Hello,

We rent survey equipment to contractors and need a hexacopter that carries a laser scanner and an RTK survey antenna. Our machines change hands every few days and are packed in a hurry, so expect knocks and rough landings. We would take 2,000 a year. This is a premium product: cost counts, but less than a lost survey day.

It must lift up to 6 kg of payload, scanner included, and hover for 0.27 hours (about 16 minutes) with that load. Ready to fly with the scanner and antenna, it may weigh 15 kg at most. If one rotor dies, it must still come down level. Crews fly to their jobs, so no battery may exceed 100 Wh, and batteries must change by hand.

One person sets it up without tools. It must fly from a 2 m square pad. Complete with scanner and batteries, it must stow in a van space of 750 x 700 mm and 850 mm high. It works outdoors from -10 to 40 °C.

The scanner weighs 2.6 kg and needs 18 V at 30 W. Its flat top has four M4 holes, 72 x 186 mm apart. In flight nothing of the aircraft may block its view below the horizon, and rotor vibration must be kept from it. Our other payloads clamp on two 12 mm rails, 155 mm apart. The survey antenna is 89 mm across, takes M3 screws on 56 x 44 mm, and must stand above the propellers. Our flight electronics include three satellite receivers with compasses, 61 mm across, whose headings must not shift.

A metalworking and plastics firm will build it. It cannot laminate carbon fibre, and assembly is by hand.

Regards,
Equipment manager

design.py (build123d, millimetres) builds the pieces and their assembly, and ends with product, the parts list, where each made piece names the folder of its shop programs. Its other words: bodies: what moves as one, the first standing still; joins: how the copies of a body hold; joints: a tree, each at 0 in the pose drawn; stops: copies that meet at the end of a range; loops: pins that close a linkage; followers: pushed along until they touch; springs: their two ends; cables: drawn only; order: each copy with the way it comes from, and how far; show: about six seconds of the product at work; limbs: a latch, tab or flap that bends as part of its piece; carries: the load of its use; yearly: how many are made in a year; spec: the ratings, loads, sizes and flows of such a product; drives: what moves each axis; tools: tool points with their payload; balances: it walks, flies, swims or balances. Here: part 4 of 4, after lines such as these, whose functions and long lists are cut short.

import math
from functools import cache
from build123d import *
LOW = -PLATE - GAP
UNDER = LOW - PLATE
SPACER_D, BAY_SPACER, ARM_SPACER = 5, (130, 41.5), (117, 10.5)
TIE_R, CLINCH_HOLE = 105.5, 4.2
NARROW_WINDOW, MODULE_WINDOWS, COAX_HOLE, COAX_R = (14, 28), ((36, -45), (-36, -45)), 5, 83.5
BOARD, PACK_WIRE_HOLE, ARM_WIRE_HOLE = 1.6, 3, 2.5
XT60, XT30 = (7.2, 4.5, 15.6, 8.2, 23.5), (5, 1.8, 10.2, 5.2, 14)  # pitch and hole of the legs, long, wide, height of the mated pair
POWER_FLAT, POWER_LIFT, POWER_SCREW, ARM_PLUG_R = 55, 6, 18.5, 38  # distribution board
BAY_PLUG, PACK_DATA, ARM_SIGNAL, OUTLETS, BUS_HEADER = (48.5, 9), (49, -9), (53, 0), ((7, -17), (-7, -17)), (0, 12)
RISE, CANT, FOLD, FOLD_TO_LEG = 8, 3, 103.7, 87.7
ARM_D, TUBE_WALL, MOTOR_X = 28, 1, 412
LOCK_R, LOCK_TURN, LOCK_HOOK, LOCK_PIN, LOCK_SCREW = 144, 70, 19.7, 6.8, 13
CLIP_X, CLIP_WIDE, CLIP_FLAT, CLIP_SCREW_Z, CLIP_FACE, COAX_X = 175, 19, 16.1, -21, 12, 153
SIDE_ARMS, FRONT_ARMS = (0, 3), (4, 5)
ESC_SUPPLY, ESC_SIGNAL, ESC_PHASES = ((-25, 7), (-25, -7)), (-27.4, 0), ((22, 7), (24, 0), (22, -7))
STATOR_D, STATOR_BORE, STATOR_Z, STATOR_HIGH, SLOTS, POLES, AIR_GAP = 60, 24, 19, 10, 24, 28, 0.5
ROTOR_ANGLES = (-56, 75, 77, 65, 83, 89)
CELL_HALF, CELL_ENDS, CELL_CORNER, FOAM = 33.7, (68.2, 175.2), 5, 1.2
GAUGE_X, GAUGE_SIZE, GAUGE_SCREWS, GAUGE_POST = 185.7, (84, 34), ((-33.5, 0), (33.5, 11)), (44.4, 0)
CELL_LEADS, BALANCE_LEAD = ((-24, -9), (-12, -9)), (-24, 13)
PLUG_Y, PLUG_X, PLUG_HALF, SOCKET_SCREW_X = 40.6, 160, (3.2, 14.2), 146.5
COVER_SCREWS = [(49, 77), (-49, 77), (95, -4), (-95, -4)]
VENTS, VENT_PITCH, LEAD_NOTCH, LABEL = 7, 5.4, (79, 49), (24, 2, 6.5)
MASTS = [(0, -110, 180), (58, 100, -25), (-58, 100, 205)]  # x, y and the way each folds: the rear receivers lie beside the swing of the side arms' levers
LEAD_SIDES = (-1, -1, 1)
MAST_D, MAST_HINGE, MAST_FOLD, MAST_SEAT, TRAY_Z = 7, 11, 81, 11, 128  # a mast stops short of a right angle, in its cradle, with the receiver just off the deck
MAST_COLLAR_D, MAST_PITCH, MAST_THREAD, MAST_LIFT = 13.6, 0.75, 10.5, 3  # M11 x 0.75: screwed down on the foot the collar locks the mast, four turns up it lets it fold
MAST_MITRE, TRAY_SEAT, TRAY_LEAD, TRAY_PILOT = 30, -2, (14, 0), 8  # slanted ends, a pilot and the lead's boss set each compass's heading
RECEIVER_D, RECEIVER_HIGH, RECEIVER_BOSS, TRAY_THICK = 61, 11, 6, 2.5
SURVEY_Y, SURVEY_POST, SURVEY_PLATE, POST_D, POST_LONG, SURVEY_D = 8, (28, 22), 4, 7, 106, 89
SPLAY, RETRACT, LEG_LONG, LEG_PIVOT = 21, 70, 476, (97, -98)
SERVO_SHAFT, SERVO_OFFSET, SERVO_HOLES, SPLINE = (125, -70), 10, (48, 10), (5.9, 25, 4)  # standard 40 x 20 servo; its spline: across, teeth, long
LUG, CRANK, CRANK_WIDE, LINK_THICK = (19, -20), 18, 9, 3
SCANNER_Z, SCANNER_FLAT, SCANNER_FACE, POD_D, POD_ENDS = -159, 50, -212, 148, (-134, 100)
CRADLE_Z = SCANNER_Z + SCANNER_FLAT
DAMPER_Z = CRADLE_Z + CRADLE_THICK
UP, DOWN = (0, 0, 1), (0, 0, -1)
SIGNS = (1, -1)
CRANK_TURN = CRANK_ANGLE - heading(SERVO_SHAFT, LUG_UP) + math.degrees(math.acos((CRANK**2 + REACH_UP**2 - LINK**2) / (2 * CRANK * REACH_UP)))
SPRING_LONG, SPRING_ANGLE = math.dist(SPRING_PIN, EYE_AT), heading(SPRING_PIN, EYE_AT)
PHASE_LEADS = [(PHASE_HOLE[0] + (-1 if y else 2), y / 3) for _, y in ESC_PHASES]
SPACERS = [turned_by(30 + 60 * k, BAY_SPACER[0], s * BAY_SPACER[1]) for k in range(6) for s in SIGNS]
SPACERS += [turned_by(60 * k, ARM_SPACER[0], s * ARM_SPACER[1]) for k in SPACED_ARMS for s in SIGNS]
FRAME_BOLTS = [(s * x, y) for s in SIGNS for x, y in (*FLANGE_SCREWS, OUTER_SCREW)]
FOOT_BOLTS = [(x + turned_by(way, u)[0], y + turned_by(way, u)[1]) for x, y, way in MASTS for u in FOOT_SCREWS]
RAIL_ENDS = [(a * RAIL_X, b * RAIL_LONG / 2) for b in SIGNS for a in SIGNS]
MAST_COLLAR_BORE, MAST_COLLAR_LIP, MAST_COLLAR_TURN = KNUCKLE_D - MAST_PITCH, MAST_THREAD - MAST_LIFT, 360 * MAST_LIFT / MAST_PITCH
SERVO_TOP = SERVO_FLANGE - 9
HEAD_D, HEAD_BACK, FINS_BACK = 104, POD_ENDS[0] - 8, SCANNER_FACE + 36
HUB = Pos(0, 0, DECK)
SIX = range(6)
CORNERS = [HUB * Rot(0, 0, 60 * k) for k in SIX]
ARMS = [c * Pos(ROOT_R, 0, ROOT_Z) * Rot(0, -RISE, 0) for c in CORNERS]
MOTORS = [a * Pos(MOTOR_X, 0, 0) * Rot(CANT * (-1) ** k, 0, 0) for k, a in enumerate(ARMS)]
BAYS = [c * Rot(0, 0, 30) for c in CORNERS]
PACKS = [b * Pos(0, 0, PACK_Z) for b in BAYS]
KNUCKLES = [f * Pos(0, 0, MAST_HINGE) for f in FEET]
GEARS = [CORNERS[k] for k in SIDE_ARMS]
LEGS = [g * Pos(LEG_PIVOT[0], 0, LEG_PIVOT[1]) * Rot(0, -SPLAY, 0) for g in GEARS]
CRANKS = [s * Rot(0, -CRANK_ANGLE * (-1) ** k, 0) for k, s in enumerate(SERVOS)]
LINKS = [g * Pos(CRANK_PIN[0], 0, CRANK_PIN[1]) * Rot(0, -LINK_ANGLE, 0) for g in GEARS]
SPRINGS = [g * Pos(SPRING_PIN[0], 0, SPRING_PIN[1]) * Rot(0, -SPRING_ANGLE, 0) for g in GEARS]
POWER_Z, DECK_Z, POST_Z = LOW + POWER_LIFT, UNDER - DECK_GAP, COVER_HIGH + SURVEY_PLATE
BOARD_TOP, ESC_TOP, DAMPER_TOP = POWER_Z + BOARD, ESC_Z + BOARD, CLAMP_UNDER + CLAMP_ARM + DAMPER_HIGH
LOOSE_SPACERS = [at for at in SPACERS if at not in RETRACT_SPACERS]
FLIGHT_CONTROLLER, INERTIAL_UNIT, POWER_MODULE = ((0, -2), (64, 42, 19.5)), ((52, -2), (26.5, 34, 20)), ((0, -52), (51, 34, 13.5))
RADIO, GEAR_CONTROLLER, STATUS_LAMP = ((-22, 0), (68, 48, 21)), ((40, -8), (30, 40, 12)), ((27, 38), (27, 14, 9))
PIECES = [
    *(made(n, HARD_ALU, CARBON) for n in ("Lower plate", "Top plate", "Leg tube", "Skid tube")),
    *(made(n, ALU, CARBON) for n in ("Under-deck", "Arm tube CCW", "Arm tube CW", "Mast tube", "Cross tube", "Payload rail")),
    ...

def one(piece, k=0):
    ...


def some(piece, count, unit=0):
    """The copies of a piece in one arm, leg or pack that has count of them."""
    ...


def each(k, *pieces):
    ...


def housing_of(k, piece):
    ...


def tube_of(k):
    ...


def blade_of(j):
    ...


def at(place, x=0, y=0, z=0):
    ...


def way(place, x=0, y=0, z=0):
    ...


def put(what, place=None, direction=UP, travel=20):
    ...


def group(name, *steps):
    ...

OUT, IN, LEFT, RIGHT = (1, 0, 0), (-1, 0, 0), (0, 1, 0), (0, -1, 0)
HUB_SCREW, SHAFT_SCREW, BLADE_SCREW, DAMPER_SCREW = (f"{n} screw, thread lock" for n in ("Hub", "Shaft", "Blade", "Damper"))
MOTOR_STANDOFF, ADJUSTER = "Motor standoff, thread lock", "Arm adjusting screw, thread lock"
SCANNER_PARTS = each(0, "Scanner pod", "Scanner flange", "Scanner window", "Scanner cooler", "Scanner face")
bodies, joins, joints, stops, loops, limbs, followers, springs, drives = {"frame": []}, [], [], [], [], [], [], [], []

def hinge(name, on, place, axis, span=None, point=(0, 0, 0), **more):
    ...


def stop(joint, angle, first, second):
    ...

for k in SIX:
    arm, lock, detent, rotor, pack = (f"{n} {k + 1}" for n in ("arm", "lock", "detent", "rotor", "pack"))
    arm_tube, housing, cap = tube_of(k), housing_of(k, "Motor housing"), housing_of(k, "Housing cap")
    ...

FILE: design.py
for k, place in enumerate(KNUCKLES):
    mast, mast_lock = f"mast {k + 1}", f"collar {k + 1}"
    knuckle, collar, mast_tube, tray, foot = each(k, "Mast knuckle", "Mast collar", "Mast tube", "Receiver tray", "Mast foot")
    bodies[mast], bodies[mast_lock] = [knuckle, mast_tube, tray, one("Receiver", k)], [collar]
    joins += [[knuckle, mast_tube, "glue"], [tray, mast_tube, "glue"], [tray, one("Receiver", k), "glue"]]
    hinge(mast, "frame", place, LEFT, (0, MAST_FOLD), after={mast_lock: MAST_COLLAR_TURN}, holds_by=[collar, foot])
    joints.append({"name": mast_lock, "type": "screw", "on": mast, "moves": mast_lock, "at": at(place, 0, 0, MAST_THREAD), "axis": way(place, *UP), "pitch": MAST_PITCH, "range": [0, MAST_COLLAR_TURN]})
    stop(mast, 0, knuckle, foot)
    stop(mast, MAST_FOLD, collar, foot)
    stop(mast_lock, 0, collar, foot)
    stop(mast_lock, MAST_COLLAR_TURN, collar, knuckle)

for k, gear in enumerate(GEARS):
    leg, crank, link = (f"{n} {k + 1}" for n in ("leg", "crank", "link"))
    leg_tube, tee, skid = each(k, "Leg tube", "Skid tee", "Skid tube")
    bodies[leg] = [leg_tube, tee, skid, *some("Skid cap", 2, k), one("Link screw", 2 + k),
                   *each(k, "Leg socket", "Leg clamp screw", "Leg key screw", "Leg collar", "Collar screw", "Collar pin", "Release lever", "Release nut", "Release screw", "Snap button", "Skid bolt", "Skid nut")]
    bodies[crank] = each(k, "Servo output", "Servo coupling", "Retract crank", "Link screw")
    bodies[link] = [one("Retract link", k)]
    joins += [*([one(piece, k), leg_tube, "clamp"] for piece in ("Leg socket", "Leg collar", "Skid tee")), [skid, tee, "glue"], *([c, skid, "press"] for c in some("Skid cap", 2, k)),
              [*each(k, "Release nut", "Release lever"), "press"], [*each(k, "Spring pin", "Retract frame"), "press"], [*each(k, "Collar pin", "Leg collar"), "press"],
              [one("Snap button", k), leg_tube, "snap"], *([*each(j, "Crank bush", "Crank plate"), "press"] for j in (2 * k, 2 * k + 1))]
    hinge(crank, "frame", gear, LEFT, (0, round(CRANK_TURN, 1)), (SERVO_SHAFT[0], 0, SERVO_SHAFT[1]))
    stop(crank, 0, *each(k, "Retract crank", "Crank stop pin"))
    hinge(link, crank, LINKS[k], LEFT)
    hinge(leg, "frame", LEGS[k], RIGHT, (-0.2, RETRACT), lifted=True)  # it dips as the crank passes centre
    loops.append({"between": [link, leg], "at": at(LEGS[k], LUG[0], 0, LUG[1]), "axis": way(gear, *LEFT)})
    springs.append({"copy": one("Leg spring", k), "from": ["frame", at(SPRINGS[k])], "to": [leg, at(SPRINGS[k], SPRING_LONG)]})
    drives.append({"joint": crank, "by": each(k, "Servo case", "Servo output"), "rated": 1.2, "peak": 2.5, "speed": 45, "brake": False})

TOP_NUTS, LOWER_NUTS = some("Top plate nut", len(COVER_SCREWS + FOOT_BOLTS)), some("Lower plate nut", len(FRAME_BOLTS))
joins += [[c, "Top plate-1", "press"] for c in TOP_NUTS] + [[c, "Lower plate-1", "press"] for c in LOWER_NUTS + some("Board spacer", 4)]
joins += [[c, "Distribution board-1", "solder"] for c in some("Outlet plug", 2)]
joins += [[unit, "Top plate-1", "glue"] for unit in ("Flight controller-1", "Power module-1", *some("Inertial unit", 2))]
joins += [[tie, "Lower plate-1", "glue"] for tie in some("Cable tie", 6)]
joins += [[unit, "Under-deck-1", "glue"] for unit in each(0, "Radio", "Gear controller", "Status lamp")]
joins += [[one("Cross tube", k), hanger, "glue"] for k in (0, 1) for hanger in some("Rail hanger", 2, k)]
joins += [[one("Rail cap", k), one("Payload rail", k % 2), "press"] for k in range(len(RAIL_ENDS))]


def arm_steps(k):
    m, a = MOTORS[k], ARMS[k]
    bearing = lambda n: put(each(2 * k + n, "Bearing outer ring", "Bearing inner ring"), m, DOWN, 30)
    antenna = [put(one(piece, SIDE_ARMS.index(k)), a, *path) for piece, *path in (("Arm grommet", DOWN, 10), ("Antenna clip", OUT, 220), ("Radio antenna", LEFT, 20), ("Clip screw", RIGHT, 20))] if k in SIDE_ARMS else []
    return [
        group(f"bell {k + 1}", put(one("Motor bell", k)), put(one("Magnet rotor", k), m, DOWN)),
        group(f"tube {k + 1}", put(one("Root sleeve", k)), put(tube_of(k), a, OUT, 45), put(one("Sleeve pin", k), a, LEFT, 40),
              put(some("Keel bolt", 2, k), a, LEFT, 35), put(some("Keel nut", 2, k), a, RIGHT, 10), *antenna),
        group(f"housing {k + 1}", put(housing_of(k, "Motor housing")), put(some("Housing sleeve", 4, k), m, DOWN)),
        group(f"controller {k + 1}", put(one("Speed controller", k)), put(one("Thermal pad", k), m, DOWN), put(one("Heat sink", k), m, DOWN)),
        group(f"cap {k + 1}", put(housing_of(k, "Housing cap")), put(some("Cap sleeve", 4, k), m, DOWN), put(one("Lamp lens", k), m)),
        group(f"propeller {k + 1}",  # stacked upside down on the shoulders of its two screws
              put(one("Tie plate", k)), put(some(BLADE_SCREW, 2, k), m), put(some("Blade wave washer", 2, k), m, DOWN), put([blade_of(2 * k), blade_of(2 * k + 1)], m, DOWN, 30), put(some("Blade washer", 2, k), m, DOWN)),
        group(f"whole arm {k + 1}",
              put(one("Motor base", k)), bearing(1), put(one("Bearing spacer", k), m, DOWN, 30), bearing(0), put(one("Bearing snap ring", k), m, DOWN, 10), put(one("Motor stator", k), m), put(one("Motor shaft", k), m, DOWN, 45),
              put(f"@bell {k + 1}", m, UP, 35), put(one("Propeller hub", k), m), put(some(HUB_SCREW, 2, k), m), put(one("Shaft washer", k), m), put(one(SHAFT_SCREW, k), m),
              put(f"@housing {k + 1}", m, DOWN), put(one("Lead bush", k), m, DOWN), put(some(MOTOR_STANDOFF, 4, k), m, DOWN, 25), put(f"@tube {k + 1}", m, DOWN, 30),
              put(f"@controller {k + 1}", m, DOWN), put(f"@cap {k + 1}", m, DOWN, 25), put(some("Cap screw", 4, k), m, DOWN), put(some("Socket screw", 2, k), m, DOWN, 30),
              put(f"@propeller {k + 1}", m), put(one("Hinge pin", k), a, LEFT, 35)),
        put(some(ADJUSTER, 2, k), a, OUT, 15), put(f"@whole arm {k + 1}", CORNERS[k], OUT, 30), put(one("Hinge screw", 2 * k), a, LEFT, 14), put(one("Hinge screw", 2 * k + 1), a, RIGHT, 14)]


def retract_steps(k):
    g, c, leg = GEARS[k], CRANKS[k], LEGS[k]
    return [
        put(one("Retract frame", k), HUB, DOWN), put(some("Frame spacer screw", 2, k) + some("Frame screw", 3, k), HUB, DOWN, 70),
        *(group(f"bearing {j + 1}", put(one("Crank plate", j)), put(one("Crank bush", j), g, LEFT, 10)) for j in (2 * k, 2 * k + 1)),
        group(f"linkage {k + 1}", put(one("Retract crank", k)), put(one("Retract link", k), LINKS[k], OUT), put(one("Link screw", k), c, RIGHT),
              put(f"@bearing {2 * k + 1}", g, LEFT), put(one("Crank stop pin", k), g, RIGHT, 40), put(f"@bearing {2 * k + 2}", g, RIGHT)),
        put(f"@linkage {k + 1}", HUB, DOWN, 55), put(some("Crank plate screw", 4, k), c, RIGHT, 12),
        put(some("Servo standoff", 4, k), c, LEFT, 12), put(one("Servo coupling", k), c, LEFT, 15), put(each(k, "Servo case", "Servo output"), c, LEFT, 25), put(some("Servo screw", 4, k), c, LEFT, 45),
        put(one("Leg socket", k), leg, DOWN, 40), put(one("Leg bolt", k), leg, LEFT, 50), put(one("Leg nut", k), leg, RIGHT, 12), put(one("Link screw", 2 + k), leg, RIGHT, 30)]


def leg_steps(k):
    leg = LEGS[k]
    return [
        group(f"lever {k + 1}", put(one("Release lever", k)), put(one("Release nut", k), leg, OUT)),
        group(f"shank {k + 1}", put(one("Leg tube", k)), put(one("Snap button", k), leg, DOWN, 55)),
        group(f"strut {k + 1}", put(one("Skid tee", k)), put(one("Skid tube", k), leg, LEFT, 320), put(one("Skid bolt", k), leg, OUT, 35), put(one("Skid nut", k), leg, IN, 10),
              put(one("Skid cap", 2 * k), leg, LEFT, 35), put(one("Skid cap", 2 * k + 1), leg, RIGHT, 35),
              put(f"@shank {k + 1}", leg, UP, 55), put(one("Release screw", k), leg, IN, 30), put(f"@lever {k + 1}", leg, OUT), put(one("Leg collar", k), leg, UP, 230), put(one("Collar screw", k), leg, RIGHT)),
        put(f"@strut {k + 1}", leg, DOWN, 65), put(one("Leg key screw", k), leg, OUT), put(one("Leg clamp screw", k), leg, RIGHT),
        put(one("Leg spring", k), leg, OUT, 20), put(one("Spring pin", k), leg, RIGHT, 42), put(one("Collar pin", k), leg, RIGHT, 12)]


def mast_steps(k):
    m = KNUCKLES[k]
    return [
        group(f"joint {k + 1}", put(one("Mast knuckle", k)), put(one("Mast collar", k), m, DOWN, 32)),
        group(f"whole mast {k + 1}", put(one("Mast foot", k)), put(f"@joint {k + 1}", m), put(one("Mast bolt", k), m, LEFT), put(one("Mast nut", k), m, RIGHT), put(one("Mast tube", k), m)),
        put(f"@whole mast {k + 1}", m, UP, 30), put(some("Foot screw", 2, k), m, UP, 25), put(one("Receiver tray", k), m), put(one("Receiver", k), m)]


def pack_steps(k):
    """The cells' leads come through the bulkhead and the board, and are soldered from the front before the cap goes on."""
    p, shells, foams = PACKS[k], some("Pack shell", 2, k), some("Cell foam", 2, k)
    return [
        group(f"gauge {k + 1}", put(one("Pack board", k)), put(one("Pack plug", k), p, IN)),
        group(f"face {k + 1}", put(one("Pack cap", k)), put(one("Pack fascia", k), p, IN, 30)),
        group(f"whole pack {k + 1}", put(shells[0]), *(put(c, p, UP, 25) for c in (foams[0], one("Cell stack", k), foams[1], shells[1])),
              put(one("Pack shell screw", 2 * k), p, DOWN, 25), put(one("Pack shell screw", 2 * k + 1), p, UP, 25),
              put(one("Pack bulkhead", k), p, OUT), put(f"@gauge {k + 1}", p, OUT, 40), put(some("Pack screw", 2, k), p, OUT), put(f"@face {k + 1}", p, OUT, 30),
              put(some("Pack cap screw", 4, k), p, IN)),
        put(f"@whole pack {k + 1}", p, OUT, 120)]


order = [
    put("Lower plate-1"), put(LOWER_NUTS, HUB), put(some("Board spacer", 4), HUB, DOWN), put(some("Narrow grommet", 2) + some("Plate grommet", 2) + some("Cable tie", 6), HUB),
    put(some("Arm cheek", 12), HUB), put(some("Spacer", len(SPACERS)), HUB), put(some("Lower plate screw", 12 + len(LOOSE_SPACERS)), HUB, DOWN),
    *(step for k in (0, 1) for step in (
        group(f"hangers {k + 1}", put(one("Cross tube", k)), put(one("Rail hanger", 2 * k), HUB, OUT), put(one("Rail hanger", 2 * k + 1), HUB, IN)), put(f"@hangers {k + 1}", HUB, DOWN))),
    put(some("Hanger screw", 8), HUB, UP, 55),
    group("deck", put("Under-deck-1"), put(some("Deck spacer", 4), HUB), put(some("Deck screw", 4, 1), HUB, DOWN), put(each(0, "Radio", "Gear controller", "Status lamp"), HUB, UP, 30)),
    put("@deck", HUB, DOWN, 80), put(some("Deck screw", 4), HUB, UP, 55),
    group("distribution", put("Distribution board-1"), put(some("Arm fuse", 6) + some("Arm plug", 6) + some("Bay plug", 6) + some("Outlet plug", 2), HUB)),
    put("@distribution", HUB, UP, 45), put(some("Board screw", 4), HUB, UP, 55),
    *(step for k in (0, 1) for step in retract_steps(k)),
    *(step for k in SIX for step in arm_steps(k)),
    *(step for k in SIX for step in (
        group(f"bay {k + 1}", put(one("Battery bay", k)), put(one("Bay socket", k), HUB, DOWN, 40), put(one("Bay screw", k), HUB, DOWN, 45)), put(f"@bay {k + 1}", HUB, UP, 55))),
    group("top", put("Top plate-1"), put(TOP_NUTS, HUB, DOWN), put(["Wide grommet-1", *some("Narrow grommet", 2, 1)], HUB),
          put(some("Lock block", 6), HUB, DOWN), put(some("Block screw", 6), HUB), put(some("Lock stop pin", 6), HUB), *(put(each(k, "Lock plunger", "Plunger ball"), HUB, DOWN) for k in SIX)),
    put("@top", HUB), put(some("Top plate screw", 12 + len(SPACERS)), HUB),
    put(some("Lock wave washer", 6), HUB), put(some("Lock lever", 6), HUB), put(some("Lock pivot screw", 6), HUB, UP, 30),
    put(["Flight controller-1", "Power module-1", *some("Inertial unit", 2)], HUB),
    *(step for k in range(len(MASTS)) for step in mast_steps(k)),
    group("lid", put("Cover-1"), put("Antenna plate-1", HUB), put(some("Antenna plate screw", 2), HUB), put(some("Antenna plate nut", 2), HUB, DOWN, 45),
          put(some("Antenna post", 4), HUB), put(some("Post screw", 4), HUB, DOWN, 55), put("Survey antenna-1", HUB), put(some("Post screw", 4, 1), HUB)),
    {"put": ["@lid"], "path": [[0, 0, 25], [145, 0, 0], [0, 0, 170]]}, put(some("Cover screw", 4), HUB),
    group("payload", put(SCANNER_PARTS), put("Cradle plate-1", HUB), put(some("Pod screw", 4), HUB), put("Cable guard-1", HUB), put(some("Guard screw", 2), HUB, UP, 30),
          put(some("Damper", 4), HUB), put(some("Rail clamp", 2), HUB, UP, 40), put(some("Damper", 4, 1), HUB), put(some("Damper washer", 4), HUB), put(some(DAMPER_SCREW, 4), HUB, UP, 45)),
    put("@payload", HUB, DOWN, 70), put(some("Payload rail", 2), HUB, RIGHT, 280), put(some("Rail cap", 2), HUB, LEFT), put(some("Rail cap", 2, 1), HUB, RIGHT),
    put([one("Rail screw", k) for k in range(0, 8, 2)], HUB, OUT, 10), put([one("Rail screw", k) for k in range(1, 8, 2)], HUB, IN, 10),
    *(step for k in (0, 1) for step in leg_steps(k)),
    *(step for k in SIX for step in pack_steps(k)),
]

# Supply rails
# 44.4 V, 45 A in loaded hover, 150 A at most: three parallel pairs of 22.2 V packs in series, joined on the distribution board.
#   Each pack, 50 A at most: cells, 12 AWG leads, pack board (shunts, switch transistors, two 30 A fuses, monitor, button), blade connector, 12 AWG leads, XT60 plug.
#   Each rotor: 30 A fuse on the distribution board, XT60 plug, two 14 AWG leads through root and tube, speed controller (25 A, 40 A peak), three phase leads; a throttle lead runs beside them.
#   Two fused XT30 outlets: the power module, and the gear controller (7.4 V to both servos, with their potentiometers).
# 18 V 3 A from the power module: the scanner (1.7 A).
# 9 V 3 A from the power module: flight controller, which feeds and reads the inertial units, receivers, radio and status lamp, and commands the gear controller.
# The bus lead takes the six throttles and the call line from the flight controller, and brings it each pack's own data line.
# The radio's two coaxial leads run inside the side arms; the survey antenna's goes to the scanner.
# The craft has no wired stop: the radio's stop command halts the controllers, and each pack's button opens its switch transistors.
# One pack's button starts the power module, past its sleeping partner; the flight controller then wakes, polls and stops all six by the call line.
cables = []


def lead(d, colour, *runs):
    """Each run: body, place, then its points as (x, y, z, direction)."""
    cables.append({"d": d, "finish": colour + " rubber", "through": [[body, at(place, *p[:3]), way(place, *p[3])] for body, place, *points in runs for p in points]})


def through_slit(z, way=OUT):
    """Between the cut corners of two bays, where the leads lie one over another."""
    return [(r, 0, z, way) for r in ((SLIT_IN, SLIT_OUT) if way == OUT else (SLIT_OUT, SLIT_IN))]


def through_root(y, z):
    """The slack loop behind an arm's hinge, and the way into the sleeve, under its pin."""
    return [(TIE_R, y, LOW + 6.5 + z, OUT), (128, y, z - 15, OUT), (149, y, z - 28, OUT)], [(8, y, z - 6, OUT), (40, y, z - 6, OUT)]


def waves(start, y, z):
    """Spare length in the tube, which the folding arm draws on."""
    return [(start + 38 * n, y, z + (8 if n % 2 else -6), OUT) for n in range(4)]


PLUG_TOP, OUTLET_TOP, SLIT_IN, SLIT_OUT, DOWN_Y = BOARD_TOP + XT60[4], BOARD_TOP + XT30[4], 65, 82, 57.6
for k in SIX:
    arm, pack = f"arm {k + 1}", f"pack {k + 1}"
    for (x, y), s, colour in zip(ESC_SUPPLY, SIGNS, ("red", "black")):
        pole, side = s * XT60[0] / 2, s * 2.5
        loop, root = through_root(side, -2)
        lead(3, colour, ("frame", CORNERS[k], (ARM_PLUG_R, pole, PLUG_TOP, UP), (ARM_PLUG_R + 8, pole, -5.5, OUT), (ARM_PLUG_R + 16, pole / 2, -15, DOWN), *through_slit(2 * s - 25), *loop),
             (arm, ARMS[k], *root, *waves(175, side, -2)), (arm, MOTORS[k], (-90, 2 * side, 0.5, OUT), (x - 10, y, 0.5, OUT), (x, y, ESC_TOP, DOWN)))
    loop, root = through_root(0, 2)
    lead(1.6, "white", ("frame", CORNERS[k], (*ARM_SIGNAL, BOARD_TOP, UP), (ARM_SIGNAL[0] + 6, 0, -31, OUT), *through_slit(-31), *loop), (arm, ARMS[k], *root, *waves(175, 0, 2)),
         (arm, MOTORS[k], (-90, 0, -1, OUT), (ESC_SIGNAL[0] - 6.5, 0, -1, OUT), (*ESC_SIGNAL, ESC_TOP, DOWN)))
    for (x, y), bunched in zip(ESC_PHASES, PHASE_LEADS):
        lead(3, "black", (arm, MOTORS[k], (x, y, ESC_TOP, UP), (*bunched, 4.5, UP), (*bunched, STATOR_Z - 3.2, UP)))
    out_of_bay = lambda z, high: [(PLUG_X - 10, PLUG_Y, z, IN), (140, PLUG_Y + 1.4, z, (-1, 0.1, 0)), (BAY_SPACER[0], 46.2, z, IN), (104, 43, (z + high) / 2, (-1, 0, 0.2)), (84, 44, high, IN)]
    beside = CORNERS[(k + 1) % 6]
    for s, z, high, colour in zip(SIGNS, (-18, -22), (-11, -7), ("red", "black")):
        x, y = BAY_PLUG[0], BAY_PLUG[1] + s * XT60[0] / 2
        lead(3.2, colour, ("frame", BAYS[k], *out_of_bay(z, high)), ("frame", beside, *through_slit(high, IN)), ("frame", BAYS[k], (x + 1, y + 8, -5.5, RIGHT), (x, y, PLUG_TOP, DOWN)))
    lead(1.6, "white", ("frame", BAYS[k], *out_of_bay(-26, -15)), ("frame", beside, *through_slit(-15, IN)),
         ("frame", BAYS[k], (55, 20, -17, RIGHT), (54.5, 2, -22, (0, -1, -0.3)), (*PACK_DATA, -31, DOWN), (*PACK_DATA, BOARD_TOP, DOWN)))
    tabs = CELL_ENDS[1] + BOARD
    for (y, z), colour in zip(CELL_LEADS, ("red", "black")):
        lead(3.2, colour, (pack, PACKS[k], (tabs, y, z, OUT), (GAUGE_X, y, z, OUT)))
    y, z = BALANCE_LEAD
    lead(1.2, "white", (pack, PACKS[k], (tabs, y + 20, 6, OUT), (tabs + 3.5, y + 16, 3, (0, -1, -1)), (tabs + 5, y + 6, -3, RIGHT), (GAUGE_X - 3, y, 4, UP), (GAUGE_X - 3, y, z - 3, UP), (GAUGE_X, y, z, OUT)))  # into the plug from below, with slack

for n, k in enumerate(SIDE_ARMS):
    s, deck = (-1) ** n, DECK_Z + 11
    loop, root = through_root(3, 2.5)
    lead(1.2, "black", ("frame", CORNERS[k], (s * RADIO[0][0] + RADIO[1][0] / 2, 18, deck, OUT), (60, 18, deck, OUT), (75, 3, deck, (1, -0.7, 0)), (COAX_R, 0, UNDER - 2, UP), (COAX_R, 0, LOW + 2, UP), (COAX_R + 8, 3, LOW + 9, OUT), *loop),
         (f"arm {k + 1}", ARMS[k], (8, 6, -4, OUT), (32, 6, -4, OUT), (58, 6, 9, OUT), (84, 6, -8, OUT), (110, 6, 9, OUT), (COAX_X - 12, 5, -4, OUT),
          (COAX_X, 0, -ARM_D / 2 + 2, DOWN), (COAX_X, 0, -ARM_D / 2 - 1, DOWN), (COAX_X + 6, 9, -24, (0.6, 1, 0)), (CLIP_X - 9.5, CLIP_FACE + 4.5, -24, OUT)))
    lead(2.5, "orange", ("frame", HUB, (GEAR_CONTROLLER[0][0] - 8 + 16 * (1 - n), GEAR_CONTROLLER[0][1] + GEAR_CONTROLLER[1][1] / 2, DECK_Z + 6, LEFT),
                         *([(58, 24, DECK_Z + 6, OUT)] if s > 0 else [(14, 27, DECK_Z + 6, IN), (-48, 27, DECK_Z + 6, IN)]), (s * 74, 26, DECK_Z + 6, (s, 0, 0)),
                         (s * (SERVO_SHAFT[0] - SERVO_OFFSET - 20), SERVO_TOP + 30, SERVO_SHAFT[1], (s, 0, 0))))

FC_BACK, FC_FRONT = (FLIGHT_CONTROLLER[0][1] + s * FLIGHT_CONTROLLER[1][1] / 2 for s in SIGNS)
for k, ((x, y, _), side) in enumerate(zip(MASTS, LEAD_SIDES)):
    s = math.copysign(1, x)
    inward = (-0.75 * s, -0.66, 0)
    rear = [(s * 76, 84, 24, (s, -0.6, -0.7)), (s * 91, 65, 8, (0, -1, -0.35)), (s * LEAD_NOTCH[0], LEAD_NOTCH[1], 2.6, inward), (s * 56, 32, 6, (-s, -0.3, 0.2)), (s * 27, FC_BACK, 10, RIGHT)]
    front = [(21, y - 1, 14, DOWN), (21, y + 10, 2.6, LEFT), (21, y + 16, 2.8, LEFT), (21, -68, 17, LEFT), (21, FC_FRONT, 16, LEFT)]
    lead(3, "black", (f"mast {k + 1}", KNUCKLES[k], (*TRAY_LEAD, TRAY_Z + TRAY_THICK - RECEIVER_BOSS, DOWN), (0, side * 5.2, 92, DOWN), (0, side * 5.2, 50, DOWN)), ("frame", HUB, *(rear if x else front)))

MODULE_X, MODULE_Y = POWER_MODULE[1][0] / 2, POWER_MODULE[0][1]
for s, colour in zip(SIGNS, ("red", "black")):
    x, y, end = OUTLETS[0][0], OUTLETS[0][1] + s * XT30[0] / 2, MODULE_Y + 8 + 2 * s
    lead(2.4, colour, ("frame", HUB, (x, y, OUTLET_TOP, UP), (x + 9, y - 2, -13, (1, -0.3, 0)), (33.5, end + 10, -10, RIGHT), (33.5, end, -1, UP), (MODULE_X, end, 8, IN)))
lead(3, "black", ("frame", HUB, (-10, MODULE_Y + POWER_MODULE[1][1] / 2, 7, LEFT), (-10, FC_FRONT, 7, LEFT)))
lead(4, "black", ("frame", HUB, (*BUS_HEADER, BOARD_TOP, UP), (0, 28, -20, LEFT), (0, 44, -3, UP), (0, 30, 12, RIGHT), (0, FC_BACK, 12, RIGHT)))
for s in SIGNS:
    lead(2, "black", ("frame", HUB, (s * FLIGHT_CONTROLLER[1][0] / 2, 0, 8, (s, 0, 0)), (s * (INERTIAL_UNIT[0][0] - INERTIAL_UNIT[1][0] / 2), 0, 8, (s, 0, 0))))


def down_the_back(x):
    """From the flight controller through both plates."""
    return [(x, FC_BACK, 12, LEFT), (x, 36, 12, LEFT), (x, DOWN_Y, -4, DOWN), (x, DOWN_Y, -52, DOWN)]


def face_of(unit, side):
    """Where the back (1) or the front (-1) of a cased unit lies."""
    return unit[0][1] + side * unit[1][1] / 2


GEAR_X, GEAR_Y = GEAR_CONTROLLER[0]
lead(3, "black", ("frame", HUB, *down_the_back(3), (3, 45, DECK_Z + 5, RIGHT), (3, face_of(RADIO, 1), DECK_Z + 5, RIGHT)))
lead(2, "black", ("frame", HUB, *down_the_back(9), (15, 57, DECK_Z + 9, (1, -0.6, -0.8)), (22, face_of(STATUS_LAMP, 1), DECK_Z + 5, RIGHT)))
lead(2, "white", ("frame", HUB, *down_the_back(6.3), (9, 48, DECK_Z + 13, RIGHT), (14.5, 26, DECK_Z + 13, RIGHT), (GEAR_X - GEAR_CONTROLLER[1][0] / 2, GEAR_Y + 10, DECK_Z + 8, OUT)))  # gear command
x, y = OUTLETS[1]
lead(3.6, "black", ("frame", HUB, (x, y, OUTLET_TOP, UP), (x, y - 12, -12, RIGHT), (x, -44, -12, RIGHT), (x, -DOWN_Y, -26, DOWN), (x, -DOWN_Y, -50, DOWN), (8, -50, DECK_Z + 6, (1, 0.4, 0)),
                    (GEAR_X - 5, face_of(GEAR_CONTROLLER, -1), DECK_Z + 6, LEFT)))
lead(3.6, "black", ("frame", HUB, (-MODULE_X, MODULE_Y + 8, 9, IN), (-34, MODULE_Y + 8, 0, DOWN), (-20, -52, -9, (1, -0.3, 0)), (-2.8, -DOWN_Y, -26, DOWN), (-2.8, -DOWN_Y, -74, DOWN),
                    (0, -94, DAMPER_Z + 3, RIGHT), (0, HEAD_BACK - 1, DAMPER_Z + 3, RIGHT)))
lead(3, "black", ("frame", HUB, (0, SURVEY_Y, POST_Z + POST_LONG - 14, DOWN), (0, SURVEY_Y + 2, 80, DOWN), (14, 44, 52, (0.4, 1, -0.2)), (30, 100, 12, (0.2, 1, -0.4)), (41.5, 138, 3.5, (0.2, 1, 0)),
                  (43, 151, -9, DOWN), (43, 151, -100, DOWN), (34, 120, -135, RIGHT), (34, POD_ENDS[1], -135, RIGHT)))


def spun_up(turns):
    """All rotors after so many turns, three one way and three the other."""
    return {f"rotor {k + 1}": 360 * turns * (-1) ** k for k in SIX}


def gear_at(angle):
    return {f"crank {k + 1}": angle for k in (0, 1)}

product = {
    "name": "Survey hexacopter drone with folding arms, retracting legs and laser scanner",
    "yearly": 2000,
    "pieces": {name: piece for entry in PIECES for name, piece in entry.items()},
    "bodies": bodies, "joins": joins, "joints": joints, "stops": stops, "loops": loops, "limbs": limbs, "followers": followers, "springs": springs, "drives": drives, "cables": cables, "order": order,
    "balances": True,
    "tools": [{"on": "Cradle plate-1", "at": at(HUB, 0, 46, CRADLE_Z), "payload_kg": 6}],
    "carries": [{"on": some("Payload rail", 2), "newtons": 60}],
    "show": [
        {"move": spun_up(2), "seconds": 1},
        {"move": {**spun_up(7), **gear_at(round(CRANK_TURN, 1))}, "seconds": 1.6, "steady": True},
        {"move": {**spun_up(11), **gear_at(0)}, "seconds": 1.4, "steady": True},
        {"move": {**{f"rotor {k + 1}": 360 * 12 * (-1) ** k + 90 - ROTOR_ANGLES[k] for k in SIX}, **{f"lock {k + 1}": LOCK_TURN for k in SIX}}, "seconds": 0.7},
        {"move": {**{f"blade {j + 1}": 90 * (-1) ** j for j in range(12)}, **{f"collar {k + 1}": MAST_COLLAR_TURN for k in range(len(MASTS))}}, "seconds": 0.7},
        {"move": {**{f"arm {k + 1}": FOLD_TO_LEG if k in SIDE_ARMS else FOLD for k in SIX}, **{f"mast {k + 1}": MAST_FOLD for k in range(len(MASTS))}}, "seconds": 1.2},
    ],
    "spec": {"grams": 12500, "volts": 44.4, "watts": 2000, "run_hours": 0.27, "celsius": [-10, 40], "use": "outdoor"},
}
